We want to build our own CNC fibre laser tube cutting machine and sell about 60 a year. The buyers are fabrication shops that make furniture, gym frames and trailers. They saw and drill tube by hand now, and they load with a hoist, so no automatic loader. It has to take round tube from 20 to 220 mm, in 6 m lengths of up to 300 kg. They pay for output: at least 80 m/min of rapid feed, half a g with the heaviest tube, and 90 rpm of tube rotation. Holes should land within 0.2 mm, and no more than 350 mm of each tube may be left over. Finished pieces up to 3 m long should end up on the operator's side without anyone reaching in.

Their halls are tight. Keep it within 13 m by 2.7 m with the doors shut and the operator's controls in use, and under 5 t so a normal rigging crew can place it. They have 380 V three-phase and 6 bar air. The 3 kW laser source, its chiller and the gas supply stand beside the machine and aren't ours to design. The laser's fibre has a 48 mm plug and must never bend tighter than 200 mm radius where it moves. Oxygen comes at up to 10 bar and nitrogen at up to 25. The operator must be able to watch the cut without risk to his eyes, and stop the machine from the cutting end or the loading end.

Cost decides whether this sells: aim for 40,000 euros of parts and labour, without the laser source. We have no big tooling budget, so think in batches of five. Our fitters are good, but they need to be able to line the thing up with ordinary gauges.

## Design

The heaviest tube sets the loads and the leftover sets the layout, so I start with those. A 300 kg tube weighs 2,940 N. If it is held at both ends, each end carries about 1,470 N. At half a g it needs 1.5 kN along its axis, plus some 0.6 kN if it slides on its supports with a friction of 0.2.

**Who moves, the tube or the head**

A head that travels 6 m along a still tube would drag fibre, gas and fume extraction with it. I move the tube instead: a rear chuck pushes it through a fixed front chuck, and the head works just beyond. A third chuck past the head would cut the leftover further, but it means another hollow bearing, drive and air feed. The brief allows 350 mm, so two chucks will do, and that serves the cost aim.

The nozzle stands 90 mm from the nearer front rollers. If the rear chuck stopped at the front chuck's back, 438 mm of tube would be wasted. So the rear chuck gets a slim nose, 205 mm across, that enters the front chuck's 226 mm bore. At the end of travel its face is 295 mm from the nozzle, and that is the longest tail.

The slim nose has a price. A 220 mm tube in a 226 mm bore leaves 3 mm a side, which is no room for jaws outside it. The four rear jaws therefore grip tubes up to 90 mm from outside, and larger ones from inside on three steps that cover bores of 74 to 223 mm.

**Feed**

At 80 m/min a screw of 40 mm lead would turn at 2,000 rpm, and a 40 mm screw over 6 m whirls at a few hundred at best. Rack and pinion has no such limit. A 2.9 kW servo, a 5:1 right-angle reducer and a pinion of 60 mm pitch diameter give 45 x 5 x 0.94 / 0.030 = 7 kN at peak. I estimate the carriage with its chuck at 235 kg, so 535 kg move with the tube. After friction 6.4 kN remain. Even if the drive's own inertia doubled the mass, that would be 0.6 g. Top speed is 90 m/min.

Two hydraulic buffers at each end take 500 J apiece. The loaded carriage brings 535 x 1.5² / 2 = 600 J and the drive's thrust 7,000 x 0.023 = 160 J. I buy a servo and reducer with no more than 0.006 kg m² between them at the motor's shaft. That counts as 0.006 x 5² / 0.030² = 167 kg and adds 167 x 1.5² / 2 = 188 J, so a pair takes about 950 J of its 1,000. That margin rests on an estimated mass, so the carriage must be weighed before release; above 275 kg it needs larger buffers or a lower top speed.

The carriage runs on size 30 rails, 850 mm apart, with four preloaded blocks. Pinion and rack each have 0.12 mm off the tooth, so the motor plate has slots that let the fitter close the mesh. The chucks' drives are set in slots too.

**Two chucks that act as one**

Both chucks use the same 1.8 kW servo at 30:1: 5 x 132/22 at the rear, 10 x 162/54 at the front. Each gives 5.7 x 30 x 0.93 = 159 N m continuously and 475 at peak, at 100 rpm. The tube's inertia can't exceed 300 x 0.11² = 3.6 kg m², so reaching 90 rpm in 0.2 s takes at most 170 N m for the tube.

At the rear, a rotating twin-piston air cylinder draws a tube and a rod inside it, and slotted wedges turn that into jaw movement. 6.9 kN of draw a pair, over 48 mm for 36 mm at the jaw, gives 4.6 kN a jaw before friction. Four jaws then need a grip coefficient of only 0.11 to drive the tube at half a g.

At the front the tube must slide through while it turns with the chuck, so the jaws carry rollers. Bushes would be simpler, but every diameter would need a set. The rollers are 170 mm long and would cross each other on a small tube, so the two pairs lie in planes 93 mm apart. Racks and a pinion keep each pair centred. When a pair stands upright, its cylinder must hold 1,470 N. A 50 mm piston with a 16 mm rod pulls 1,060 N at 6 bar and 1,760 N at 10, so a booster goes in.

**Carrying the tube between them**

Four infeed supports and three on the outfeed side lift grooved wheels under the tube. Each groove runs off centre, so turning the wheel picks one of five cradles. A 63 mm cylinder lifts 1.87 kN at 6 bar. If two supports share the whole tube, 0.4 kN is left for ram, yoke, wheel and friction; whether that is enough must be worked out, and a larger cylinder fitted if not. Lowered by 200 mm, a wheel passes 15 mm under the screw heads below the carriage. The outfeed deck slopes 19 degrees toward the operator, and long pieces roll down it against padded stops when the supports drop. Short scrap falls through a hopper into a trolley.

**Frame and head**

A cast bed would damp better, but a pattern nearly 8 m long makes no sense at 60 a year. The bed is welded from S235 box tube. Its 150 x 250 x 12 beams are wide enough for the rail seat and the rack seat side by side. It is stress relieved, and then its seats for the rails, the racks and the front chuck are ground, drilled and reamed in one set-up. The far rail lies against dowels, so the fitters need no long milled shoulder.

The head hangs from a cantilever on a column at the far side. A second leg would stand between the operator and the cut. Cross and height slides have 250 mm of travel each and share rails, 20 x 10 screws and motor plates; only the height motor has a brake. The cabin is lowered over all this and carries none of it.

Most covers are 2 mm sheet, cut and bent without tools of their own, with slotted holes on the long lengths. Plates are laser cut, drilled, and ground or milled where something seats. Gears are C45 or 42CrMo4, and the three drive pinions, whose teeth mesh most often, are induction hardened. Rails, feed racks, servos, reducers, cylinders, the head and the safety window are bought.

**Lines and cabinet**

The carriage's leads run in an energy chain fixed near mid-travel. A second, short chain takes the fibre, water and gas from the portal to the head, with a radius of 200 mm at its middle line. The fibre enters by a split gland that passes its plug. Oxygen and nitrogen have separate regulators and meet behind check valves. The electric cabinet sits inside the cabin, beside the column. Behind the cabin it would add 0.38 m and bring the width to 2.81 m.

**Building and servicing it**

Bed and outfeed frame are levelled and bolted together first. Supports, rails and racks follow, then the carriage with the rear chuck. The front chuck is shimmed into line with the rear one and pinned. Portal, head, cabinet, cables and covers come next, and the cabin after them. Hatches in the roof and carriage cover give access, and the rear chuck is greased through nipples in its nose.

**Check against the brief**

- Tube: 20 to 220 mm is missed for the thick walls named below, and met for the rest. 6 m is met, with 6,020 mm free between cabin and jaws; an overlong bar must first be threaded into the front chuck. 300 kg isn't shown yet: the front jaws alone hold 1,760 of its 2,940 N, so the supports must carry their share, and how the load divides as the tube feeds out must be worked out for the worst position, then tested.
- Feed 90 m/min against 80, at 2,390 rpm of the motor, and rotation 100 rpm against 90, at 3,000: met. Half a g: met on force; the jaws' grip is to be tested.
- Holes within 0.2 mm, and lining up with ordinary gauges: to be tested.
- Leftover: met, 295 mm at worst.
- Pieces of 3 m: the table is long enough, 3.8 m beyond the nozzle. A heavy piece comes down 355 x tan 19° = 122 mm and would roll over the 10 mm rim at the near edge. Seven stops therefore stand 140 mm above the deck there, 30 mm more than the thickest tube's radius. At 50 kg/m and 0.45 m apart, each takes up to 50 x 9.81 x 0.122 x 0.45 = 27 J, so they are box tube, welded to the frame and faced with 15 mm of rubber. They must be tested with 150 kg. With the rim alone, pieces over about 200 mm across would meet the edge of the cabin's end wall before they reached it. The stops cure that too: the middle of a 220 mm piece, which still leans on the slope when it meets the rubber, stays 102 mm beside and 85 mm below that edge, which leaves √(102² + 85²) - 110 = 23 mm, and 14 mm if the rubber were pressed flat. The operator draws a piece out lengthwise, by the end outside the cabin, before he lifts it. Pieces shorter than 0.68 m have their middle over the hopper's mouth and tip into it; whether the longer of these pass without jamming is to be tested too. Those over 88 mm thick can't leave in the trolley, so for them the need is missed.
- Size: 11.63 m by 2.43 m with the console swung fully out. The light curtain must stand as far off as the carriage's stopping time asks; that this fits within 2.7 m is still to be shown. Mass: estimated at 4.5 t, to be weighed.
- 380 V: met, with 17 A drawn of 32. 6 bar: met for the chucks, with the booster at the front; open for the supports, as above. Gases: met up to the head, with parts for 10 bar of oxygen and 25 of nitrogen; the head must be ordered for 25 bar. Fibre plug: met, 48 mm through a 63 mm hole. Bend radius: missed, since a 12 mm fibre can lie (46 - 12) / 2 = 17 mm inside the chain's middle line, at 183 mm. A chain of larger radius, with room for its arch, must replace this one.
- Stops at console and loading end: met. They don't keep a loader clear of the carriage, so a light curtain on the loader's side and a fence round the rest of the bed must. Viewing: missed as yet. The window is certified for this laser, but the tube openings in both end walls stay open, and so does a gap of 189 mm between the near wall and the table's rim. Stray light is to be measured before anyone stands near them, and screens rated for this laser, which yield to tube, pieces and the rear chuck's nose, must close all three first. The trolley's way out, once raised, needs one too.
- Cost: not costed, so the 40,000 euros aren't shown; parts and labour must be priced for batches of five before release. Two chucks, the box-tube bed, shared slide parts and untooled sheet serve it.

Some weak spots stay open. Just above 90 mm, tube with a wall over 8 mm has too small a bore for the jaws. A second set of rear jaws, still to be worked out, must grip it from outside. Changing diameter means setting wheels and stop nuts by hand. With the buffers fully pressed, only 1 mm remains between the rear jaws and the front chuck's jaw bars, so the buffers' lock rings must be set with care. That is too little to rely on: the leftover has 350 - 295 = 55 mm in hand, and the front end of travel must move back by part of it. Offcuts that lie more than 88 mm high in the trolley won't pass under the skirt and must be lifted out. Short finished pieces land there too, so skirt, hopper and frame must clear 220 mm above the tray, and the frame be recalculated.

The model that follows doesn't have the screens, the light curtain, the fence, the second jaws, the trolley's higher way out, the fibre's chain of larger radius or the front end of travel moved back yet, and I won't release it without them.

design.py (build123d, millimetres) builds the pieces and their assembly, and ends with product, the parts list, where each made piece names the folder of its shop programs. Its other words: bodies: what moves as one, the first standing still; joins: how the copies of a body hold; joints: a tree, each at 0 in the pose drawn; stops: copies that meet at the end of a range; loops: pins that close a linkage; couples: gears, screws, belts and cables; cables: drawn only; order: each copy with the way it comes from, and how far; show: about six seconds of the product at work; slings: cloth or cord fast to two bodies; carries: the load of its use; yearly: how many are made in a year; spec: the ratings, loads, sizes and flows of such a product; drives: what moves each axis; tools: tool points with their payload; tolerances: datums, sizes and fits that matter, by piece. Part 1 of 8:

FILE: design.py
"""Two-chuck fibre laser tube cutter for stock of 20 to 220 mm, 6 m long.

x runs along the tube toward the rear chuck, y away from the operator, z up.
"""

import math
from collections import defaultdict
from contextlib import contextmanager
from functools import cache

from build123d import *


AXIS_Z = 840  # centre line of both chucks
TUBE_D, TUBE_WALL, TUBE_X = 30, 2, (-740, 6390)  # the work

# Screws and sheet
PITCH = {3: 0.5, 4: 0.7, 5: 0.8, 6: 1, 8: 1.25, 10: 1.5, 12: 1.75, 16: 2, 24: 3}
CLEAR = {3: 3.4, 4: 4.5, 5: 5.5, 6: 6.6, 8: 9, 10: 11, 12: 13.5, 16: 17.5}
HEAD = {3: 5.5, 4: 7, 5: 8.5, 6: 10, 8: 13, 10: 16, 12: 18, 16: 24}  # ISO 4762
KEY_AF = {3: 2.5, 4: 3, 5: 4, 6: 5, 8: 6, 10: 8, 12: 10, 16: 14}
SUNK_HEAD = 2.24  # ISO 10642: head over thread
WASHERS = {5: (5.3, 10, 1), 6: (6.4, 12, 1.6), 8: (8.4, 16, 1.6), 10: (10.5, 20, 2), 16: (17, 30, 3)}  # ISO 7089
CLINCH_HOLE, CLINCH_H = 8.7, 4  # self-clinching nut M6
SHEET, DECK_T = 2, 3
SHEET_SET = 3  # length of the long sheets' screw slots, which the heads cover
BACKLASH, CHUCK_BACKLASH = 0.12, 0.02  # off each tooth; the chucks' meshes are set in slots, to 1 arc-min
MESH_SET = 1  # length of those slots
KEYS = {19: (6, 2.5), 20: (6, 2.5), 22: (6, 2.5), 25: (8, 3), 32: (10, 3), 35: (10, 3)}  # DIN 6885: width, height over the shaft

# Feet
FOOT_PITCH, FOOT_Y = 750, 410
BED_FEET = [k * FOOT_PITCH for k in range(11)]
OUT_FEET = [-3800, -2285, -770]
PAD, PAD_T, ANCHOR_D, ANCHOR_AT = 180, 15, 18, 65
STUD_D, STUD_L, FOOT_NUT_T = 24, 140, 12
SOLE_L, SOLE_W, SOLE_T, SOLE_Z = 150, 140, 25, 105
LEG, LEG_Z = (120, 120, 6), SOLE_Z + SOLE_T

# Infeed bed
BED_X, BED_TOP = (-70, 7598), 608
BEAM, BEAM_Y = (150, 250, 12), 421
BEAM_L, BEAM_Z = (BED_X[1] - BED_X[0]) / 2, BED_TOP - BEAM[1] / 2  # two lengths a side, butt welded
BED_IN, BED_OUT, BED_LOW = BEAM_Y - BEAM[0] / 2, BEAM_Y + BEAM[0] / 2, BED_TOP - BEAM[1]
TIE, TIE_Z, TIE_HALF = (80, 100, 5), 250, FOOT_Y - LEG[0] / 2
CROSS_MEMBER, CROSS_HOLES = (80, 100, 6), (20, 250)  # deck screws, either side of a cross member's middle
END_T = 10
JOINT_BOLTS = [(y, z) for y in (-310, 310) for z in (400, 540)]
END_SCREWS = [(y, 410) for y in (-220, 0, 220)]
BEARER, BEARER_X, BEARER_Y = (80, 39.5), (270, 620), (105, 240)
OUTRIGGER_X, OUTRIGGER_L = (5, 260), 520
FLOOR_X, FLOOR_Y, FLOOR_T = (-574, 339), (500, 1018), 20
FLOOR_TOP = BED_TOP + FLOOR_T
FLOOR_SLOT = ((-500, -180), (680, 760))  # cables from the cabinet to the bed
MAINS_HOLE, BED_EARTH = (-480, 930), (-280, 600)

# Feed guides: size 30 rails to ISO 12090, module 2 racks
SEAT_T, SEAT_W = 12, 50
SEAT_TOP = BED_TOP + SEAT_T
RAIL_Y, RAIL_JOINT = 425, 3930
GUIDES = {  # rail: width, height, screw, hole pitch, counterbore depth; block: width, length, height, hole spacing along and across, screw
    30: (28, 26, 8, 80, 12, 60, 97, 45, 40, 40, 8),
    20: (20, 17.5, 5, 60, 8.5, 44, 77, 30, 36, 32, 5),
    "20 long": (20, 17.5, 5, 60, 8.5, 44, 98, 30, 50, 32, 5),  # 560 N m of yaw each, for a jaw that is pulled at one end
}
RAIL_L = {30: 3440, 20: 460, "20 long": 412}
DATUM_PIN, DATUM_PINS, RACK_PIN = (6, 16), (9, 400), (6, 32)  # the far rail is pushed against a row of pins, in place of a milled shoulder
BUFFER_D, BUFFER_L, BUFFER_STROKE, BUFFER_BUTTON, BUFFER_Z = 33, 83, 23, (25, 32), 662  # a pair stops the loaded carriage from full speed before the chucks meet
BUFFER_STAND, BUFFER_GRIP, BUFFER_NUT, OVERRUN = (25, 56, 79), 20, (40, 6), 2
STRIKER, STRIKER_SCREWS, LIMIT_CAM = (20, 50, 16), 14, (60, 10, 52)
FEED_M, FEED_TEETH = 2, 30
RACK, RACK_TEETH, RACK_COUNT, RACK_X, RACK_Y = 24, 160, 7, 400, 366
RACK_L = RACK_TEETH * math.pi * FEED_M
RACK_HOLES, RACK_HOLE_Y, RACK_SEAT_W = 8, 15, 28
FEED_RANGE = (-6215, 60)  # fully back, 6020 lie free between the cabin and the jaws

# Bed covers
SKIRT_X = (388, 7560)
SKIRT_L = (SKIRT_X[1] - SKIRT_X[0]) / 2  # two lengths a side
SKIRT_MIDS = [SKIRT_X[0] + (k + 0.5) * SKIRT_L for k in range(2)]
SKIRT_SCREWS = [k * 430 for k in range(-4, 5)]
SKIRT_TOP, SKIRT_CREASE, SKIRT_LOW, SKIRT_LEAN, SEAM = 612, 345, 178, 22, 0.6
SKIRT_Y = BED_OUT + 2 * SHEET
COVER_TOP, COVER_EDGE, COVER_LOW = 690, 440, 460
DECK_HALF, DECK_X = 344, (345, 3750, 7560)
DECK_TOP = BED_TOP + DECK_T
WELL = (230, 370)  # opening for an infeed support
TAIL_X, TAIL_NOSE, TAIL_KNEES, TAIL_SHELF = BED_X[1] + END_T, 7720, (480, 590), 7590
GUARD_X, GUARD_Y, GUARD_FOOT, GUARD_SCREWS, GUARD_WEB = (7300, 7690), 300, 32, 56, 110
TRAYS, TRAY_W = {"Cable tray": (800, 3972), "Chain tray": (3976, 7560)}, 130
WALL_PORT = ((520, 620), (300, 350))  # where the cables leave the cabin for the trays
STOP_AT = (7665, 640)  # stop button on the near cheek

# Outfeed table
OUT_X, OUT_HALF, OUT_LOW, OUT_KNEES, OUT_SLOPE = (-3905, -80), 488, 598, (-355, 345), 19
OUT_HIGH = OUT_LOW + (OUT_KNEES[1] - OUT_KNEES[0]) * math.tan(math.radians(OUT_SLOPE))
OUT_RAIL, OUT_RIM = (100, 100, 6), 10  # the skirts stand OUT_RIM over the deck
OUT_RAIL_Y, OUT_RAIL_L, OUT_MID = OUT_HALF - OUT_RAIL[0] / 2, OUT_X[1] - OUT_X[0] - 2 * END_T, sum(OUT_X) / 2
OUT_SCREWS = [k * 450 for k in range(-4, 5)]
OUT_STOP, OUT_STOP_Z, OUT_STOP_ROOM = (50, 50, 5), (OUT_LOW - 98, OUT_LOW + 140), 28  # room: half the notch for each stop in skirt and deck
OUT_STOP_X = [OUT_MID + x + 57.5 for x in OUT_SCREWS[2:]]  # beside the skirt's screws, as far as a 3 m piece reaches
OUT_PAD = (30, 15, 135)
OUT_SEAM, OUT_BEND = -1940, 5  # the deck in two lengths
OUT_END_SCREWS = [(-440, 260), (440, 260), (-440, 460), (440, 700)]
OUT_WELL, RIB_T, RIB_LOW = (255, 420), 8, 400
HOPPER_X, HOPPER_Y, HOPPER_LOW, CHUTE_FOOT, CHUTE_T = -588, (-266, 160), 200, (-225, 320), 6
HOPPER_MOUTH = -452
DUCT_AT, DUCT_D, DUCT_FLANGE, DUCT_SCREWS = (-335, 440), 120, 170, 68  # fume duct
TROLLEY_AT, TROLLEY, TROLLEY_Z, CASTORS = (-405, -115), (370, 760, 80), 88, (125, 345)

# Tube supports
IN_SUPPORTS, OUT_SUPPORTS = [1350 + k * 2 * FOOT_PITCH for k in range(4)], [-890, -1340, -2720]
WHEEL_D, WHEEL_W, WHEEL_Z, GROOVE_OFFSET, GROOVE_ROUND = 210, 219, 735, 28, 6
GROOVE_APEX = AXIS_Z - TUBE_D / 2 * math.sqrt(2) - 0.1 - WHEEL_Z  # a 90 degree vee that cradles the tube
AXLE_D, INDEX_R, CRADLES = 25, 34, (0, 45, 90, 135, 180)
CHEEK_W, CHEEK_T, CHEEK_TOP, YOKE_W, YOKE_Z = 125, 15, 785, 250, 600
YOKE_SCREWS = (22, 32)
LIFT, LIFT_BODY, LIFT_LOW, LIFT_RODS = 200, (78, 162, 250), 135, 62  # guided cylinder
STOP_ROD, STOP_ROD_X, STOP_ROD_TOP = (12, 330), -100, 650  # sets the height: 10 higher for the smallest tube, up to 80 lower for the largest
STOP_LUG, STOP_LUG_T, STOP_LUG_Z, NUT_H = (80, 100), 10, (285, 360), 10.8
LIFT_SCREWS = [(y, z) for y in (-30, 30) for z in (190, 310)]
MOUNT, MOUNT_T = (150, 170), 15
STUB, STUB_L = (100, 80, 5), BED_FEET[2] - IN_SUPPORTS[0] - TIE[0] / 2 - LIFT_BODY[0] / 2 - MOUNT_T

# Servos and reducers
SERVOS = {  # flange, pilot, bolt circle, screw, flange thickness, shaft, shaft length, body length
    "2.9 kW": (180, 114.3, 200, 12, 18, 35, 65, 225),
    "1.8 kW": (130, 110, 145, 8, 12, 22, 50, 230),
    "750 W": (80, 70, 90, 6, 8, 19, 35, 140),
    "750 W brake": (80, 70, 90, 6, 8, 19, 35, 180),
}
REDUCERS = {  # body, pilot, bolt circle, screw, shaft, collar length, shaft end, length, servo
    "feed": (115, 80, 100, 10, 32, 54, 77, 210, "2.9 kW"),
    "rear": (82, 60, 70, 6, 20, 28, 55, 150, "1.8 kW"),
    "front": (115, 80, 100, 10, 25, 35, 62, 150, "1.8 kW"),
}
ANGLE_AXIS, ANGLE_REACH = 150, 130  # the feed reducer's input: from its output face, and from its output axis
PINIONS = {"feed": (FEED_M, FEED_TEETH, 25), "rear": (2, 22, 29), "front": (3, 54, 29)}  # module, teeth, width
END_SCREW = {20: 6, 25: 8, 32: 8}  # in a reducer's shaft
PINION_KEY_PLAY = 0.01

# Rear carriage
CARRIAGE_X, CARRIAGE_HALF, CARRIAGE_T = (6720, 7261), 457, 19.5  # ground on both faces
CARRIAGE_Z = SEAT_TOP + GUIDES[30][7]
CARRIAGE_TOP = CARRIAGE_Z + CARRIAGE_T
BLOCK_X = (6815, 7185)
FEED_AT = (6890, RACK_Y + FEED_M - FEED_M * FEED_TEETH / 2)
FEED_PLATE, FEED_PLATE_T, FEED_SLOTS, FEED_WINDOW = (140, 200), 15, (30, 76), 124
HOOD_X, HOOD_HALF, HOOD_Z, HOOD_BEVEL = (6757, 7265), 475, (700, 1010), 35
HOOD_HATCH, HATCH_LAP = (420, 790), 40
PULL, PULL_DEPTH, PULL_Y = (70, 26), 14, 325  # recessed grips in the hatch
TYPE_PLATE, TYPE_PLATE_AT = (100, 20, 1), (7165, 718)
HOOD_NOTCH = ((7020, 7235), 775)  # for the chain's cables
END_BOX, END_BOX_Z = (100, 240), (700, 930)
CLEAT, CLEAT_L, CLEAT_SCREWS, CLEAT_Y = 20, 110, 40, 215
CLEAT_X = (HOOD_X[0] + SHEET + CLEAT / 2, HOOD_X[1] - SHEET - CLEAT / 2 - 0.2)
ARM_X, ARM_Y, ARM_T, ARM_CLEATS = (7030, 7230), (255, 620), 6, (275, 350)  # arm that carries the chain's end
CHAIN, CHAIN_WALL, CHAIN_PITCH, CHAIN_R, CHAIN_Y = (90, 46), 4, 65, 145, 565  # closed energy chain
CHAIN_FIXED, CHAIN_MOVING, CHAIN_BEND, CHAIN_LUG, CHAIN_SCREWS = 4110, 7225, 7488, 40, 25
CHAIN_TOP = CARRIAGE_TOP + CLEAT + ARM_T + CHAIN_WALL + CHAIN[1] / 2
CHAIN_LOW = CHAIN_TOP - 2 * CHAIN_R
TRAY_Z = CHAIN_LOW - CHAIN[1] / 2 - CHAIN_WALL - SHEET
GREASE_AT = (7010, 738)
JAW_VALVE_AT, OILER_AT, RACK_DRIP = (7120, -340), (6920, -340), (7000, RACK_Y + FEED_M)
OILER = (76, 50, 30)
LIMIT_SWITCH, SENSING_GAP = (14, 26, 14), 1.5  # of a range of 4
FEED_SWITCHES = [(x, SENSING_GAP + (LIMIT_SWITCH[0] + SEAT_W) / 2 - RAIL_Y) for x in (CARRIAGE_X[0] + 7, CARRIAGE_X[1] - 7)]  # under the plate; they sense the limit cams
SWITCH_WAYS = [(6790, -375), (7165, -378)]
OIL_WAYS, OIL_NIPPLE = [(x, y) for x in (6975, 7060) for y in (-RAIL_Y, RAIL_Y)], (8, 14, 36)  # nipple on a block's end cap: across, long, height
PINION_GUARD, PINION_GUARD_Y, PINION_GUARD_Z, PINION_GUARD_SCREWS = (58, 90), (-40, 25, 48), (-48, -17), 77
STAY_X, STAY, STAY_T, STAY_HOLE = 7245, (55, 100, 40), 6, 85  # keeps the rotary union from turning

# Rear chuck, along the tube axis
NOSE_X, NOSE_D, NOSE_SEAT, NOSE_SPIGOT = (6401, 6770), 205, 189.5, 28
NOSE_SCREW, NOSE_SCREW_COUNT, NOSE_TAP = (8, 20), 16, (14, 18)  # at each end; tap: depths of thread and core
NOSE_SCREWS = [(k + 0.5) * 360 / NOSE_SCREW_COUNT for k in range(NOSE_SCREW_COUNT)]
FACE_X, FACE_T = 6400, 30
GREASE_WAYS = (FACE_T / 2, 125)  # behind the face: to the jaws' slots, and to the wedges
JAW_STROKE, DRAW_STROKE, JAW_MIN = 36, 48, 9  # grips 18 to 90 outside; 74 to 144, 113 to 184 and 152 to 223 inside
JAW_OPEN = TUBE_D / 2 - JAW_MIN  # as drawn, shut on the tube
NECK_W, NECK_R, SLIDE_W, SLIDE_R, SLIDE_L, CLEVIS_W = 16, (17, 52), 32, (17, 56), 88, 16.2
JAW_PIN, JAW_PIN_R, JAW_PIN_X = 12, 40, 76  # from the nose's face
WEDGE_ROLLER, WEDGE_ROLLER_L = 18, 15.8
JAW_SCREWS, PIN_GRIP = (25, 43), 0.03
JAW_STEPS = [(35, 54), (55, 36), (75, 18)]  # outer radius and height of the three inside grips
JAW_W, JAW_BASE, JAW_BLADE, JAW_TOOTH, JAW_LEAD = 25, 16, 13.5, (6, 1.2), 3  # tooth: pitch and depth
WEDGE_T, WEDGE_RIM, WEDGE_SHANK, WEDGE_NOTCH = 15, 20, (22, 40), 4
WEDGE_TIP, WEDGE_LAND, WEDGE_BACKING, WEDGE_D = 23, 110, (4, 72), NOSE_SEAT - 0.06
WEDGE_SEATS = {"short": 150, "long": 246}  # crosshead's middle, behind the slot's inner end
CROSSHEAD, CROSSHEAD_SCREWS = (52, 30, 36), 9
DRAW_ROD, DRAW_TUBE = 12, (22, 14, 20, 1.5)  # tube: outside, bore, thread, pitch
DRAW_TUBE_L, DRAW_ROD_L, DRAW_THREADS, DRAW_SET = 270, 450, (48, 30), 6
DRAW_FLATS, DRAW_FLATS_AT = 19, (200, 218)
RELIEF, RELIEF_DEPTH = 3.15, 2.3  # of a thread of 1.5 pitch, DIN 76
GEAR_M, GEAR_TEETH, GEAR_T, GEAR_X = 2, 132, 25, 6770
REAR_PINION_Y = -GEAR_M * (GEAR_TEETH + PINIONS["rear"][1]) / 2
SPINDLE_X, SPINDLE_BORE, SPINDLE_FLANGE, SPINDLE_BOLTS = (6775, 7030), 40, (110, 6795, 6810), (44, 8)
TAPER, BEARING_GRIP = (65, 100, 23), 0.03  # 32013; the cups and the front cone are pressed, the rear cone slides under the nut
JOURNAL_D, SLIDING_D, CUP_SEAT = TAPER[0] + 0.02, TAPER[0] - 0.02, TAPER[1] - BEARING_GRIP
SEAL = (75, 100, 10)  # DIN 3760
BEARING_X, LOCK_NUT = (6827, 6955), (85, 14, 2)  # KM 13: outside, width, pitch
BARREL_X, BARREL_D, BARREL_BORE, BARREL_FLANGE, BARREL_BOLTS = (6815, 6990), 125, 90, (166, 15), (72, 6)
STAND_T, STAND_HALF, STAND_BORE, STAND_BOLTS, STAND_FEET = 20, 75, 96, (56, 4), (-45, 45)
GEAR_PLATE_X, GEAR_PLATE_T, GEAR_PLATE_Y, GEAR_PLATE_FEET = 6800, 25, (-215, 130), (-185, -90, 0, 95)
TWIN_X, TWIN_D, TWIN_BORE, TWIN_L, UNION_L = 7010, 145, 125, 225, 95

# Front chuck
CHUCK_BORE, RING_R, RING_X = 226, 270, 328
HOUSING_X, HOUSING_T, HOUSING_BORE, LOBE_R = 195, 25, 280, 125
PILOT = 3  # depth of the bearing's seat in the housing, and of the air ring's in the gear
CHUCK_FOOT_X, CHUCK_FOOT_HALF, TONGUE_X, TONGUE_HALF, CHUCK_FOOT_T = (HOUSING_X, 340), 280, 690, 140, 24.5
SHIM, SHIM_T = (60, 60), 0.5  # chosen to bring both chucks into line; the foot is then reamed and pinned
CHUCK_FOOT_TOP = BED_TOP + SHIM_T + CHUCK_FOOT_T
FOOT_PIN, FOOT_PIN_Y = (10, 50), 45
GUSSET, GUSSET_T, GUSSET_Y = (100, 260), 10, 195
SHROUD_POSTS, POST_D = [(-170, 160), (170, 160), (-236, -90), (236, -90)], 20
SLEW, SLEW_SPLIT, SLEW_BOLTS = (280, 355, 25), 318, (148, 170, 12)  # crossed roller bearing; inner and outer bolt radius, count
UNION_BOLTS, UNION_DRIVE, UNION_PORTS = (149, 6), (128, 4), (-45, -15, 15, 45)
RING_M, RING_TEETH, RING_T = 3, 162, 25
RING_GEAR_X = HOUSING_X + PILOT - SLEW[2] - 1
DRIVE_ANGLE, DRIVE_R = 25, RING_M * (RING_TEETH + PINIONS["front"][1]) / 2
DRIVE_PLATE_X, DRIVE_PLATE_T, PILLARS = 113, 20, [(0, -105), (0, 105), (92, -52), (92, 52)]
STAGE_D, STAGE_T, STAGE_PITCH, STAGE_POSTS = 506, 15, 93, (220, 50)
POST_SEAT, STAGE_PIN, STAGE_PINS = 1.5, (8, 32), [(-200, 0), (200, 0)]  # the first stage is pinned to the gear; the pillars' seats centre the second
STAGE_X = [RING_GEAR_X - RING_T - STAGE_T - k * STAGE_PITCH for k in range(2)]  # the plates' faces
STAGE_RAIL_Y, ROLLER_D, ROLLER_L, ROLLER_Z, ROLLER_PIN, NEEDLE = 124, 32, 170, 59, 12, (12, 16, 10)  # HK 1210
ROLLER_AT = TUBE_D / 2 + ROLLER_D / 2
FRONT_JAW_RANGE = (JAW_MIN - TUBE_D / 2, (CHUCK_BORE - TUBE_D) / 2)  # 18 to 226 between the rollers
JAW_GUIDE = "20 long"
BAR_X, BAR_BACK, BAR_T, BAR_BLOCK = (-12, 26), 59, 15, 27.5  # from the roller's axis
BAR_SHOULDER = 3  # the bar sits down between its two blocks
BAR_Z = GUIDES[JAW_GUIDE][7] - BAR_SHOULDER
BRACKET, BRACKET_T, BRACKET_SCREWS = (-12, 24, 33), 15, (-7, 17)
BRACKET_Y = ROLLER_L / 2 + 0.5 + BRACKET_T / 2
SYNC_M, SYNC_TEETH, SYNC_Y, SYNC_RACK, SYNC_RACK_X, SYNC_SCREWS = 1.5, 18, 171, 12, (-146, 24), (-4, 16)
SYNC_GAPS, SYNC_FIRST_GAP, SYNC_SHIM = 27, -139, 7
SYNC_OFFSET = SYNC_M * SYNC_TEETH / 2 - SYNC_M + SYNC_RACK / 2  # pinion's axis to a rack's middle
SYNC_STUD, SYNC_FOOT, SYNC_PLAY = (14, 20), 23, 0.1  # the pinion's journal and its height over the plate, the stud's foot, and the play at each face of the pinion
KEEPER = (6, 36)  # a pin behind each rack keeps it in mesh
KEEPERS = [(0, SYNC_Y + side * (SYNC_OFFSET + (SYNC_RACK + KEEPER[0]) / 2 + 0.05)) for side in (-1, 1)]
CLAMP_X, CLAMP_Y, CLAMP_BODY, CLAMP_SCREWS = (-133, 12), -179, (64, 66), [(x, y) for x in (-126, 5) for y in (-24, 24)]
CLAMP_PORTS = (-45, -15)
HOSE_R = 125  # where the air hoses come through the rotor
DUST_T, DUST_GAP, DUST_L = 1.5, 1, 178
GUARD_GAP, GUARD_PINION = 2.5, 174  # the gear guard: round the dust band, and its opening for the pinion
SENSOR_AT = (470, 95)

# Portal, slides and head
NOZZLE_X, STAND_OFF, SLIDES_Z = -110, 1, 1370
PORTAL_X, PORTAL_Y, COLUMN_Y = 175, (-265, 810), 685
FLANGE, FLANGE_T, FLANGE_BOLTS = (260, 350), 24, (105, 150)
PORTAL_SEAT, PORTAL_SEAT_R, PORTAL_SEAT_DEPTH = ((35, FLOOR_X[1]), (FLOOR_Y[0], 880)), 32, 1  # milled into the cabin floor, parallel to the rail seats
CAP_T = 6
SLIDE_Y, SLIDE_HALF, SLIDE_T, SLIDE_RAILS, SLIDE_BLOCKS, RISER = (-255, 285), 90, 20, 65, 50, 25
SLIDE_GAP = RISER + GUIDES[20][7]
SCREW_Z, SCREW_D, SCREW_LEAD, SCREW_Y = 28, 20, 10, (-185, 240)
FIXED_END, FREE_END, SUPPORT_SCREWS = (175, 202), (-185, -165), 27  # BK 15 and BF 15
SUPPORT_ROWS = {FIXED_END: 7.5, FREE_END: 0}
NUT_D, NUT_L, NUT_FLANGE, NUT_BOLTS = 36, 44, (58, 44, 10), [(23.5 * side * math.cos(a), 23.5 * math.sin(a)) for side in (-1, 1) for a in (-math.pi / 4, 0, math.pi / 4)]  # DIN 69051-5
NUT_BLOCK, NUT_BLOCK_SCREWS = (76, 50, 44), (31, 13)
COUPLING_Y, MOTOR_PLATE, MOTOR_PLATE_T, MOTOR_PLATE_SCREWS = (218, 280), (2 * SLIDE_HALF, 76), 15, 60
SWITCH_AT = [(side * ((NUT_BLOCK[0] + LIMIT_SWITCH[0]) / 2 + SENSING_GAP), side * 146) for side in (-1, 1)]  # they sense the nut block
SWITCH_LEAD = 325  # out through the motor plate
BELLOWS, BELLOWS_ROOM, BELLOWS_FOLD, BELLOWS_FOLDS, BELLOWS_PLATE_T = (SLIDE_HALF, SLIDE_GAP - 0.5), (80, 49), 4, 28, 3  # half width and height, outside and inside
CROSS_RANGE, HEIGHT_RANGE, FOCUS_RANGE = (-125, 125), (-15, 235), (-12, 12)
SCREW_BUFFER = (22, 34, FIXED_END[0] - CROSS_RANGE[1] - NUT_L / 2 - NUT_FLANGE[2])  # the nut meets one at each end
HEIGHT_AT = -sum(HEIGHT_RANGE) / 2
HEAD_PLATE_T, HEAD_PLATE_Y, HEAD_PLATE_NECK = 15, (-300, 92), 58
HEAD_AXIS, HEAD_BODY, HEAD_Z, HEAD_SCREWS = 45, (80, 76), (104, 400), [(y, z) for y in (-47, 47) for z in (150, 290)]
TIP_Z = AXIS_Z + TUBE_D / 2 + STAND_OFF
DRAWER_Z, FOCUS_Z = (125, 360), 190
HEAD_CHAIN_X, HEAD_CHAIN_Y, HEAD_CHAIN_R, HEAD_CHAIN_LINKS = -128, 540, 200, 15  # an energy chain of the feed's series arches from the portal to the head, at the fibre's least radius
HEAD_CHAIN_FIXED, HEAD_CHAIN_MOVING = 1540, 1390  # where its end links start
PORTAL_ARM, HEAD_ARM_X = ((-178, 225), 45), -112  # the arms that carry them: ends and height; reach from the head plate
HEAD_ARM_LOW, HEAD_ARM_SCREWS = 1298, [(-SLIDE_RAILS, 1310), (-SLIDE_RAILS, 1340)]

# Cabin
CABIN_X, CABIN_Y, CABIN_Z, CABIN_BEVEL = (-620, 385), (-550, 1025), (175, 2095), 45
LEG_X, SILL_Z, ARCH_Z, ARCH_R = -55, 797, 1190, 30
IN_ARCH, OUT_ARCH = (-477, 420), (-465, 440)
WINDOW_AT, WINDOW, WINDOW_RIM, PANE_T, FRAME_T = (100, 1368), (465, 730), 25, 6, 4
WINDOW_SCREWS = [(x * (WINDOW[0] - WINDOW_RIM) / 2, z * (WINDOW[1] - WINDOW_RIM) / 2) for x in (-1, 0, 1) for z in (-1, 0, 1) if x or z]
ROOF_HATCH_AT, ROOF_HATCH, HATCH_WASHER = (-110, 272), (820, 1155), (6.4, 36, 2)
POST, POST_TOP, ROOF_BEARER = (40, 40, 3), 2040, (160, 10)
CABIN_FOOT, CABIN_FOOT_T, CABIN_FOOT_HOLE = (110, 60, 70), 8, 88
CABIN_FEET = [((160, CABIN_Y[0] + SHEET), 90), ((CABIN_X[0] + SHEET, 560), 0), ((CABIN_X[1] - SHEET, 930), 180)]
DOORS = {"cabinet": ((-270, 1315), (560, 1320)), "valve": ((195, 1290), (230, 1040))}  # middle and size of the opening
DOOR_LAP = 22
GASKET, GASKET_GAP, SEAL_W = (16, 6), 4, 6  # the cabinet door's foam strip, what it is squeezed to, and the bead between cabinet and wall
DOOR_Y, DOOR_RANGE = CABIN_Y[1] + GASKET_GAP, (0, 120)
DOOR_RIB, DOOR_RIB_L, DOOR_RIB_X = (20, 20, 2), 1260, 215
HINGE_D, HINGE_H, HINGE_PIN, HINGE_LEAF, HINGE_SCREWS, HINGE_PITCH = 12, 60, 6, (-27, 46), (-19, 38, 22), 560  # leaves and screws from the pin
HINGE_AT = (CABIN_X[0] + SHEET + POST[0] / 2 - HINGE_SCREWS[0], DOOR_Y + SHEET + HINGE_D / 2)
LATCH_X, LATCH_PITCH, LATCH_RANGE, TONGUE, TONGUE_GRIP = -22, 900, (0, 90), (16, 4), 10
COOLER_AT, COOLER = (-270, 1250), (300, 560, 110)
COOLER_PLUG = (40, 30, 16)
INLETS = {"air": (215, 700), "oxygen": (90, 700), "nitrogen": (150, 700), "water in": (150, 1900), "water out": (200, 1900), "fibre": (290, 1980), "mains": (-480, 450), "beam control": (-485, 325), "beam interlock": (-445, 325)}
GLANDS, GLAND_AT = {"Small": 20, "Large": 32, "Fibre": 63}, {"mains": "Large", "fibre": "Fibre"}  # the fibre's is split, and its hole passes the 48 mm plug
WALL_EARTH, DOOR_EARTH, WRAP_EARTH = (50, 720), (-520, 850), (-400, 740)
LAMP_AT, LAMP_D, LAMP_POLE, LAMP_BASE, LAMP_TIER, LAMP_SCREWS = (275, -427), 54, 220, 80, 60, 26

# Console and its arm
ARM_AT, ARM_REACH, ARM_ANGLE, ARM_Z = (-460, -410), 560, -103, 2437
ARM_TUBE, SOCKET, SOCKET_DEPTH, ARM_FLANGE, ARM_BOLTS = (50, 50, 5), 72, 70, 124, 48
SWIVEL_Z, ELBOW_REACH, ELBOW_DROP, COUPLING_H = 2350, 110, 132, 40
ARM_RANGE, CONSOLE_RANGE = (-60, 25), (-100, 20)
CONSOLE, CONSOLE_TOP, CONSOLE_BEARER_T = (540, 530, 120), 1725, 6
SCREEN, SCREEN_T, SCREEN_WELL, SCREEN_SCREWS = (445, 450), 8, (400, 405), (212, 190)
KEY_ROW, KEY_Y, KEY_STRIP = (7, 55), -185, -160  # under the screen; the last of the row is the stop button
DOOR_SCREWS, HANDLE_SCREWS, COUPLING_SCREWS = (220, 170), 215, 27

# Electrics
CABINET_X, CABINET_Y, CABINET_TOP = (-570, 30), (640, 1018), 2000
CABINET_SCREWS = [(x, y) for x in (-535, -5) for y in (790, 980)]
PANEL_Y, PANEL_Z, PANEL_T, PANEL_LIP = 668, (800, 1850), 5, 40
CABINET_SLOTS = [((-520, -20), (1885, 1965)), ((-300, -20), (680, 760))]
ENTRY_LAP, ENTRY_T = 8, 10  # the plates that seal the cables into the slots
EARTH_AT, EARTH_BAR, EARTH_LUG, EARTH_WAYS = (-470, 820), (112, 16, 14), 64, ["head", "door", "bed", "cabin", "cabinet", "mains"]  # a terminal for each conductor
SWITCH_SHAFT, SWITCH_SOCKET, SWITCH_PLATE, SWITCH_SCREWS, SWITCH_RANGE = 8, 10, (64, 64, 10), 24, (0, 90)  # the main breaker's door handle
MODULES = {  # x and z of the middle; width, height, depth
    "Feed drive": (-470, 1010, 95, 250, 200),
    "Rear chuck drive": (-350, 1010, 90, 250, 190),
    "Front chuck drive": (-230, 1010, 90, 250, 190),
    "Cross drive": (-140, 1690, 55, 170, 175),
    "Height drive": (-60, 1690, 55, 170, 175),
    "Main breaker": (-100, 930, 75, 130, 80),
    "Mains filter": (-100, 1150, 70, 190, 90),
    "Contactor": (-100, 1400, 55, 100, 100),
    "Power fuses": (-20, 1400, 54, 90, 75),
    "Auxiliary fuses": (-20, 1150, 54, 90, 75),
    "Safety relay": (-185, 1400, 45, 100, 115),
    "Power supply": (-275, 1400, 65, 125, 125),
    "Bus terminal": (-390, 1400, 120, 100, 70),
    "Controller": (-440, 1690, 150, 190, 80),
    "Height controller": (-270, 1690, 110, 140, 60),
}
BOARD_AT, BOARD, BOARD_CORNER, BOARD_HOLES, BOARD_RISE = (-505, 1400), (70, 100, 1.6), 3, (30, 45), 10
BOARD_PLUGS = {"supply": (-14, 42), "inputs": (12, 42), "brake": (-14, -42), "gas": (14, -42)}
VALVE_PANEL, VALVE_PANEL_Z, VALVE_PANEL_SCREWS = (220, 1000, 6), 1280, [(x, z) for x in (-40, 40) for z in (820, 1200)]
VALVE_PANEL_X = 155
VALVES = {  # x and z of the middle; width, height, depth
    "Air regulator": (215, 935, 55, 150, 70),
    "Booster": (217, 1128, 86, 60, 70),
    "Dump valve": (148, 1400, 44, 70, 60),
    "Nitrogen regulator": (150, 915, 44, 100, 60),
    "Nitrogen valve": (148, 1075, 40, 70, 60),
    "Gas changeover": (90, 1670, 50, 50, 55),
    "Valve terminal": (215, 1340, 70, 200, 80),
    "Gas pressure sensor": (90, 900, 40, 50, 45),
    "Gas regulator": (90, 1080, 50, 100, 60),
    "Proportional valve": (90, 1300, 55, 100, 60),
    "Gas solenoid valve": (90, 1500, 45, 70, 55),
    "Lubricator": (205, 1660, 90, 160, 110),
}
EAR, EAR_T = 24, 3  # mounting lugs of the bought modules


# ---------------------------------------------------------------- features

EAST, WEST, BACK, FRONT, UP, DOWN = (1, 0, 0), (-1, 0, 0), (0, 1, 0), (0, -1, 0), (0, 0, 1), (0, 0, -1)
AXES = {"x": EAST, "y": BACK, "z": UP}
CUT, MIDDLE = Mode.SUBTRACT, [(0, 0)]


def at(x=0, y=0, z=0, up=UP, right=None):
    """A place whose z axis points along up, and whose x axis along right."""
    return Location(Plane((x, y, z), x_dir=right or (BACK if abs(up[0]) > 0.99 else EAST), z_dir=up))


def spot(axis, point, w):
    """The point at w along the axis; point holds the other two coordinates, in the order x, y, z."""
    u, v = point
    return {"x": (w, u, v), "y": (u, w, v), "z": (u, v, w)}[axis]


def both(half, middle=0):
    return (middle - half, middle + half)


def four(u, v, middle=(0, 0)):
    return [(middle[0] + a, middle[1] + b) for a in both(u) for b in both(v)]


def polar(r, degrees):
    return (r * math.cos(math.radians(degrees)), r * math.sin(math.radians(degrees)))


def circle_of(r, count, first=0):
    return [polar(r, first + 360 * k / count) for k in range(count)]


def row(count, pitch):
    return [(k - (count - 1) / 2) * pitch for k in range(count)]


def outline(corners):
    """A sketch through corners (u, v) or (u, v, radius)."""
    with BuildSketch() as sketch:
        Polygon(*[c[:2] for c in corners], align=None)
        for u, v, r in (c for c in corners if len(c) == 3 and c[2]):
            fillet(sketch.vertices().sort_by_distance((u, v, 0))[0], r)
    return sketch.sketch


def panel(us, vs, r=0):
    return outline([(us[0], vs[0], r), (us[1], vs[0], r), (us[1], vs[1], r), (us[0], vs[1], r)])


def centred(size, middle=(0, 0), r=0, grow=0):
    return panel(both(size[0] / 2 + grow, middle[0]), both(size[1] / 2 + grow, middle[1]), r)


def hollow(w, h, wall):
    """The section of a cold-formed box tube, EN 10219."""
    with BuildSketch() as sketch:
        RectangleRounded(w, h, 2 * wall)
        RectangleRounded(w - 2 * wall, h - 2 * wall, wall, mode=CUT)
    return sketch.sketch


def folded(path, t=SHEET, r=None):
    """The section of a sheet that lies to the left of path, bent at each corner with an inside radius r."""
    r = r or t
    points = [Vector(p) for p in path]
    ways = [(b - a).normalized() for a, b in zip(points, points[1:])]
    near, far = [], []
    for k, point in enumerate(points):
        before, after = ways[max(k - 1, 0)], ways[min(k, len(ways) - 1)]
        other = point + Vector(UP).cross(before + after) * (t / (1 + before.dot(after)))
        turn = before.cross(after).Z
        radii = (0, 0) if abs(turn) < 1e-9 else (r + t, r) if turn > 0 else (r, r + t)
        near.append((point.X, point.Y, radii[0]))
        far.append((other.X, other.Y, radii[1]))
    return outline(near + far[::-1])


def teeth(module, count, backlash=BACKLASH):
    """An involute spur gear of 20 degrees, with a tooth on +x."""
    pitch_r, angle = module * count / 2, math.radians(20)
    base, root, tip = pitch_r * math.cos(angle), pitch_r - 1.25 * module, pitch_r + module

    def half(r):
        lean = math.acos(min(1, base / r))
        return math.degrees((math.pi * module / 2 - backlash) / (2 * pitch_r) + math.tan(angle) - angle - math.tan(lean) + lean)

    start = max(base, root)
    radii = [start + (tip - start) * f for f in (0, 0.15, 0.4, 0.7, 1)]
    edges = []
    for middle in (360 * k / count for k in range(count)):
        for side in (-1, 1):
            edges.append(Edge.make_spline([Vector(polar(r, middle + side * half(r))) for r in radii]))
            if root < start:
                edges.append(Edge.make_line(polar(root, middle + side * half(start)), polar(start, middle + side * half(start))))
        edges.append(Edge.make_line(polar(tip, middle - half(tip)), polar(tip, middle + half(tip))))
        edges.append(Edge.make_line(polar(root, middle + half(start)), polar(root, middle + 360 / count - half(start))))
    return Face(Wire(edges))


def gaps(module, centres):
    """The corners of a rack's tooth gaps; the tips lie on v = 0 and the rack toward +v."""
    wide = (math.pi * module / 2 + BACKLASH) / 2
    lean = module * math.tan(math.radians(20))
    return [p for u in centres for p in ((u - wide - lean, 0), (u - wide + 1.25 * lean, 2.25 * module), (u + wide - 1.25 * lean, 2.25 * module), (u + wide + lean, 0))]


def prism(axis, sketch, span, mode=Mode.ADD):
    """Extrudes a sketch along the axis; its u and v are the other two coordinates."""
    low, high = sorted(span)
    plane = {"x": Plane.YZ.offset(low), "y": Plane.XZ.offset(-low), "z": Plane.XY.offset(low)}[axis]
    extrude(plane * sketch, high - low, dir=AXES[axis], mode=mode)


def block(xs, ys, zs, mode=Mode.ADD):
    with Locations((min(xs), min(ys), min(zs))):
        Box(*(max(span) - min(span) for span in (xs, ys, zs)), align=Align.MIN, mode=mode)


def rounds(axis, points, d, span, mode=Mode.ADD):
    with Locations(*[at(*spot(axis, p, sum(span) / 2), up=AXES[axis]) for p in points]):
        Cylinder(d / 2, max(span) - min(span), mode=mode)


def holes(axis, points, d, span):
    rounds(axis, points, d, span, CUT)


def slots(points, d, length, span, axis="z"):
    """Slots through z or y that let a screw or pilot move by length along x."""
    with BuildSketch() as sketch:
        with Locations(*points):
            SlotCenterToCenter(length, d)
    prism(axis, sketch.sketch, span, CUT)


def core(d):
    """The tap drill."""
    return round(d - PITCH[d] + 0.01, 1)


def blind(axis, points, d, mouth, end):
    """Tapped holes that end in the metal: the tap drill goes three pitches further."""
    holes(axis, points, d, (mouth, end))
    holes(axis, points, core(d), (mouth, end + math.copysign(3 * PITCH[d], end - mouth)))


def counterbored(axis, points, d, mouth, end):
    holes(axis, points, CLEAR[d], (mouth, end))
    holes(axis, points, HEAD[d] + 1, (mouth, mouth + math.copysign(d + 1, end - mouth)))


def sunk_hole(places, d, depth):
    """Countersunk holes for ISO 10642 screws; each place is a mouth, with z out of the metal."""
    with Locations(*places):
        CounterSinkHole(CLEAR[d] / 2, SUNK_HEAD * d / 2, depth, 90)


def countersunk(axis, points, d, mouth, end):
    out = tuple(math.copysign(1, mouth - end) * c for c in AXES[axis])
    sunk_hole([at(*spot(axis, p, mouth), up=out) for p in points], d, abs(end - mouth))


def turned(profile, mode=Mode.ADD):
    """Revolves corners (diameter, z) about z."""
    revolve(Plane.XZ * outline([(d / 2, z) for d, z in profile]), Axis.Z, mode=mode)


def bush(bore, d, z0, z1, edge=0.5):
    """The profile of a ring or, without a bore, a pin, with its edges broken."""
    outside = [(d - 2 * edge, z0), (d, z0 + edge), (d, z1 - edge), (d - 2 * edge, z1)]
    inside = [(bore + 2 * edge, z1), (bore, z1 - edge), (bore, z0 + edge), (bore + 2 * edge, z0)] if bore else [(0, z1), (0, z0)]
    return list(dict.fromkeys(outside + inside))


def hexagon(af, zs, mode=Mode.ADD):
    prism("z", outline(circle_of(af / math.sqrt(3), 6)), zs, mode)


def key(shaft, zs, play=0.0, mode=Mode.ADD):
    """A parallel key on +x or, with play, its keyway."""
    width, height = KEYS[shaft]
    block((0, shaft / 2 + height + 6 * play), both(width / 2 + play / 2), zs, mode)


def pan(length, width, depth):
    """A sheet tray on z = 0, open upward, with four flanges and relieved corners."""
    flat_x, flat_y = length / 2 - 3 * SHEET, width / 2 - 3 * SHEET
    prism("x", folded([(-width / 2, depth), (-width / 2, 0), (width / 2, 0), (width / 2, depth)]), both(flat_x))
    prism("y", folded([(-length / 2, depth), (-length / 2, 0), (length / 2, 0), (length / 2, depth)]), both(flat_y))
    for x in both(length / 2 - SHEET / 2):
        block(both(SHEET / 2, x), both(width / 2 - SHEET - 0.4), (3 * SHEET, depth))
    for y in both(width / 2 - SHEET / 2):
        block(both(length / 2 - SHEET - 0.4), both(SHEET / 2, y), (3 * SHEET, depth))


def tube(section, length):
    """A length of box tube along x, from x = 0."""
    with BuildPart() as part:
        prism("x", hollow(*section), (0, length))
    return part.part


def hatch_screws(size, middle=(0, 0)):
    """One screw in the middle of each edge of a hatch."""
    u, v = size[0] / 2 - HATCH_LAP / 2, size[1] / 2 - HATCH_LAP / 2
    return [(middle[0] + a, middle[1] + b) for a, b in ((-u, 0), (u, 0), (0, -v), (0, v))]


def rail_holes(size):
    pitch = GUIDES[size][3]
    return row(round(RAIL_L[size] / pitch), pitch)


def block_holes(size, middles, along="x"):
    a, b = GUIDES[size][8] / 2, GUIDES[size][9] / 2
    return [p for middle in middles for p in (four(a, b, middle) if along == "x" else four(b, a, middle))]


def servo_bolts(name):
    return circle_of(SERVOS[name][2] / 2, 4, 45)


def reducer_bolts(name, middle=(0, 0)):
    return [(middle[0] + u, middle[1] + v) for u, v in circle_of(REDUCERS[name][2] / 2, 4, 45)]


def opening(slot):
    """Size and middle of a slot given by its edges."""
    return tuple(high - low for low, high in slot), tuple(sum(span) / 2 for span in slot)


def valve_door_screws():
    (x, z), (w, h) = DOORS["valve"]
    return [(x + a, z + b) for a in both(w / 2 + DOOR_LAP / 2) for b in row(3, h / 2 - 60)]


def hinge_heights():
    return [DOORS["cabinet"][0][1] + z for z in row(3, HINGE_PITCH)]


def hinge_screws(leaf):
    """Of the fixed leaves (0) or the moving ones (1)."""
    return [(HINGE_AT[0] + HINGE_SCREWS[leaf], z) for middle in hinge_heights() for z in both(HINGE_SCREWS[2], middle)]


def latch_points():
    return [(LATCH_X, z) for z in both(LATCH_PITCH / 2, DOORS["cabinet"][0][1])]


def switch_screws():
    x, z = MODULES["Main breaker"][:2]
    return [(x + side * SWITCH_SCREWS, z + side * SWITCH_SCREWS) for side in (-1, 1)]


def earth_screws():
    return [(x, EARTH_AT[1]) for x in both(EARTH_LUG, EARTH_AT[0])]


def ears(module):
    x, z, _, h, _ = module
    return [(x, b) for b in both(h / 2 + EAR - 7, z)]


# ---------------------------------------------------------------- feet and infeed bed

@cache
def make_foot_plate():
    with BuildPart() as part:
        prism("z", centred((SOLE_L, SOLE_W), r=6), (0, SOLE_T))
        holes("z", MIDDLE, STUD_D, (0, SOLE_T))
    return part.part


@cache
def make_bed_leg():
    return tube(LEG, BED_LOW - LEG_Z)


def bed_beam(start):
    """Tapped at half height, so that one piece serves both sides of the bed."""
    screws = [mid + x - start for mid in SKIRT_MIDS for x in SKIRT_SCREWS]
    with BuildPart() as part:
        prism("x", hollow(*BEAM), (0, BEAM_L))
        holes("y", [(x, 0) for x in screws if 0 < x < BEAM_L], 6, (-BEAM[0] / 2, 0))
    return part.part


@cache
def make_front_beam():
    return bed_beam(BED_X[0])


@cache
def make_rear_beam():
    return bed_beam(BED_X[0] + BEAM_L)


@cache
def make_bed_tie():
    return tube(TIE, 2 * TIE_HALF)


@cache
def make_cross_member():
    with BuildPart() as part:
        prism("y", hollow(*CROSS_MEMBER), both(BED_IN))
        holes("z", four(*CROSS_HOLES), 6, (0, CROSS_MEMBER[1] / 2))
    return part.part


@cache
def make_chuck_bearer():
    with BuildPart() as part:
        block(both(BEARER[0] / 2), both(BED_IN), (-BEARER[1], 0))
        holes("z", [(0, y) for half in BEARER_Y for y in both(half)], 12, (-BEARER[1], 0))
        holes("z", [(0, FOOT_PIN_Y)], FOOT_PIN[0] - PIN_GRIP, (-BEARER[1], 0))
    return part.part


@cache
def make_bed_end_plate():
    with BuildPart() as part:
        prism("x", panel(both(BED_OUT), (BED_LOW, BED_TOP), 10), (0, END_T))
        holes("x", JOINT_BOLTS, CLEAR[12], (0, END_T))
        holes("x", END_SCREWS, 6, (0, END_T))
        holes("x", [(y, BEAM_Z) for y in both(BEAM_Y)], 30, (0, END_T))  # vents the beams
    return part.part


def rail_seat():
    block(both(RAIL_L[30] / 2), both(SEAT_W / 2), (0, SEAT_T))
    holes("z", [(x, 0) for x in rail_holes(30)], 8, (0, SEAT_T))


def datum_pins():
    return [(x, (GUIDES[30][0] + DATUM_PIN[0]) / 2) for x in row(*DATUM_PINS)]


@cache
def make_rail_seat():
    with BuildPart() as part:
        rail_seat()
    return part.part


@cache
def make_master_seat():
    with BuildPart() as part:
        rail_seat()
        holes("z", datum_pins(), DATUM_PIN[0] - PIN_GRIP, (0, SEAT_T))
    return part.part


@cache
def make_rack_seat():
    with BuildPart() as part:
        block(both(RACK_COUNT * RACK_L / 4), (0, RACK_SEAT_W), (0, SEAT_T))
        holes("z", [(x, RACK_HOLE_Y) for x in row(RACK_COUNT * RACK_HOLES // 2, RACK_L / RACK_HOLES)], 6, (0, SEAT_T))
        holes("z", [(x, RACK_HOLE_Y) for x in row(RACK_COUNT, RACK_L / 2)], RACK_PIN[0] - PIN_GRIP, (0, SEAT_T))
    return part.part


@cache
def make_buffer_stand():
    thick, wide, high = BUFFER_STAND
    with BuildPart() as part:
        prism("x", outline([(-wide / 2, 0), (wide / 2, 0), (wide / 2, high, 10), (-wide / 2, high, 10)]), (0, thick))
        holes("x", [(0, BUFFER_Z - BED_TOP)], BUFFER_D + 0.4, (0, thick))
    return part.part


@cache
def make_limit_cam():
    with BuildPart() as part:
        block((0, LIMIT_CAM[0]), both(LIMIT_CAM[1] / 2), (0, LIMIT_CAM[2]))
    return part.part


@cache
def make_outrigger():
    return tube(BEAM, OUTRIGGER_L)


def cabin_foot_screws():
    return [(x + polar(CABIN_FOOT_HOLE, turn)[0], y + polar(CABIN_FOOT_HOLE, turn)[1]) for (x, y), turn in CABIN_FEET]


def portal_seat():
    """Its corners; it runs out at two edges of the floor."""
    (x0, x1), (y0, y1), r = *PORTAL_SEAT, PORTAL_SEAT_R
    return [(x0, y0 - 2 * r, r), (x1 + 2 * r, y0 - 2 * r, r), (x1 + 2 * r, y1, r), (x0, y1, r)]


@cache
def make_cabin_floor():
    with BuildPart() as part:
        prism("z", panel(FLOOR_X, FLOOR_Y, 10), (0, FLOOR_T))
        prism("z", panel(*FLOOR_SLOT, 20), (0, FLOOR_T), CUT)
        prism("z", outline(portal_seat()), (FLOOR_T - PORTAL_SEAT_DEPTH, FLOOR_T), CUT)
        holes("z", [MAINS_HOLE], 50, (0, FLOOR_T))
        holes("z", four(*FLANGE_BOLTS, (PORTAL_X, COLUMN_Y)), 16, (0, FLOOR_T))
        holes("z", cabin_foot_screws()[1:], 10, (0, FLOOR_T))
        holes("z", CABINET_SCREWS, 8, (0, FLOOR_T))
        holes("z", [BED_EARTH], 6, (0, FLOOR_T))
    return part.part


@cache
def make_cabin_pad():
    with BuildPart() as part:
        prism("z", centred((80, 60), r=6), (0, FLOOR_T))
        holes("z", MIDDLE, 10, (0, FLOOR_T))
    return part.part


@cache
def make_support_stub():
    return tube(STUB, STUB_L)


@cache
def make_support_mount():
    with BuildPart() as part:
        prism("x", centred(MOUNT, r=8), (0, MOUNT_T))
        holes("x", [(y, z - TIE_Z) for y, z in LIFT_SCREWS], 10, (0, MOUNT_T))
    return part.part


# ---------------------------------------------------------------- covers of the bed

def deck_screws(xs):
    """Two on each cross member under the deck, clear of its ends."""
    return [(x + (CROSS_HOLES[0] if x < xs[1] else -CROSS_HOLES[0]), y) for x in BED_FEET[1:] if xs[0] <= x <= xs[1] for y in both(CROSS_HOLES[1])]


def guard_screws():
    return four(GUARD_SCREWS, GUARD_Y - GUARD_FOOT / 2 - SHEET, (sum(GUARD_X) / 2, 0))

def deck(xs):
    prism("z", panel((xs[0] + SEAM / 2, xs[1] - SEAM / 2), both(DECK_HALF)), (0, DECK_T))
    for x in (x for x in IN_SUPPORTS if xs[0] < x < xs[1]):
        prism("z", centred(WELL, (x, 0), 5), (0, DECK_T), CUT)
    slots(deck_screws(xs), CLEAR[6], SHEET_SET, (0, DECK_T))


@cache
def make_front_deck():
    with BuildPart() as part:
        deck(DECK_X[:2])
        prism("z", panel((0, TONGUE_X + 12), both(TONGUE_HALF + 12), 10), (0, DECK_T), CUT)
    return part.part


@cache
def make_rear_deck():
    with BuildPart() as part:
        deck(DECK_X[1:])
        holes("z", guard_screws(), CLINCH_HOLE, (0, DECK_T))
    return part.part


@cache
def make_bed_skirt():
    toe = -SKIRT_Y + SKIRT_LEAN
    with BuildPart() as part:
        prism("x", folded([(-SKIRT_Y, SKIRT_TOP), (-SKIRT_Y, SKIRT_CREASE), (toe, SKIRT_LOW)]), both((SKIRT_L - SEAM) / 2))
        slots([(x, BEAM_Z) for x in SKIRT_SCREWS], CLEAR[6], SHEET_SET, (-SKIRT_Y, -BED_OUT), "y")
    return part.part


@cache
def make_rail_cover():
    side = -BED_OUT - SHEET
    with BuildPart() as part:
        prism("x", folded([(-COVER_EDGE, COVER_TOP), (side, COVER_TOP), (side, COVER_LOW)]), both((SKIRT_L - SEAM) / 2))
        slots([(x, BEAM_Z) for x in SKIRT_SCREWS], CLEAR[6], SHEET_SET, (side, -BED_OUT), "y")
    return part.part


def tail_path():
    return [(TAIL_X + SHEET, SKIRT_LOW), (TAIL_X + SHEET, TAIL_KNEES[0]), (TAIL_NOSE, TAIL_KNEES[1]), (TAIL_NOSE, COVER_TOP - SHEET)]


@cache
def make_tail_panel():
    with BuildPart() as part:
        prism("y", folded(tail_path()), both(SKIRT_Y - SHEET))
        holes("x", END_SCREWS, CLEAR[6], (TAIL_X, TAIL_X + SHEET))
    return part.part


def tail_cheek():
    prism("y", outline([(SKIRT_X[1], SKIRT_LOW), *tail_path(), (SKIRT_X[1], COVER_TOP - SHEET)]), (0, SHEET))


@cache
def make_near_tail_cheek():
    with BuildPart() as part:
        tail_cheek()
        holes("y", [STOP_AT], 22.5, (0, SHEET))  # IEC 60947-5-1, 22 mm
    return part.part


@cache
def make_far_tail_cheek():
    with BuildPart() as part:
        tail_cheek()
    return part.part


@cache
def make_tail_top():
    with BuildPart() as part:
        prism("z", panel((SKIRT_X[1], TAIL_NOSE), both(SKIRT_Y)), (0, SHEET))
        block((SKIRT_X[1], TAIL_SHELF), both(COVER_EDGE), (0, SHEET), CUT)
        for side in (-1, 1):
            block((SKIRT_X[1], GUARD_X[1] + 1), (side * (GUARD_Y - SHEET - 1), side * COVER_EDGE), (0, SHEET), CUT)
    return part.part


@cache
def make_rail_end_guard():
    path = [(COVER_EDGE - 1, COVER_TOP), (GUARD_Y - SHEET, COVER_TOP), (GUARD_Y - SHEET, DECK_TOP + SHEET), (GUARD_Y - GUARD_FOOT, DECK_TOP + SHEET)]
    with BuildPart() as part:
        prism("x", folded(path), both((GUARD_X[1] - GUARD_X[0]) / 2))
        for side in (-1, 1):  # the carriage's plate runs in under the top
            block((side * GUARD_WEB, side * GUARD_X[1]), (0, GUARD_Y + SHEET), (0, COVER_TOP), CUT)
        holes("z", [(x - sum(GUARD_X) / 2, y) for x, y in guard_screws() if y > 0], CLEAR[6], (DECK_TOP, DECK_TOP + SHEET))
    return part.part


def skirt_screws():
    return [(mid + x, BEAM_Z) for mid in SKIRT_MIDS for x in SKIRT_SCREWS]


def chain_screws(end):
    return [(end - CHAIN_LUG / 2, y) for y in both(CHAIN_SCREWS, CHAIN_Y)]


def tray(xs):
    prism("x", folded([(SKIRT_Y, BEAM_Z + 17), (SKIRT_Y, TRAY_Z), (SKIRT_Y + TRAY_W, TRAY_Z), (SKIRT_Y + TRAY_W, TRAY_Z + 45)]), xs)
    slots([p for p in skirt_screws() if xs[0] < p[0] < xs[1]], CLEAR[6], SHEET_SET, (SKIRT_Y, SKIRT_Y + SHEET), "y")


@cache
def make_cable_tray():
    with BuildPart() as part:
        tray(TRAYS["Cable tray"])
    return part.part


@cache
def make_chain_tray():
    with BuildPart() as part:
        tray(TRAYS["Chain tray"])
        holes("z", chain_screws(CHAIN_FIXED), CLINCH_HOLE, (TRAY_Z, TRAY_Z + SHEET))
    return part.part


# ---------------------------------------------------------------- outfeed table

def slope(y, rise=0):
    """The height of the outfeed deck's upper face."""
    return OUT_LOW + rise + (min(max(y, OUT_KNEES[0]), OUT_KNEES[1]) - OUT_KNEES[0]) * math.tan(math.radians(OUT_SLOPE))


def ridge(half, rise):
    """The deck's line from the far side to the near one."""
    return [(y, slope(y, rise)) for y in (half, *OUT_KNEES[::-1], -half)]


def rail_z(y):
    return slope(y, -DECK_T) - OUT_RAIL[1] / 2
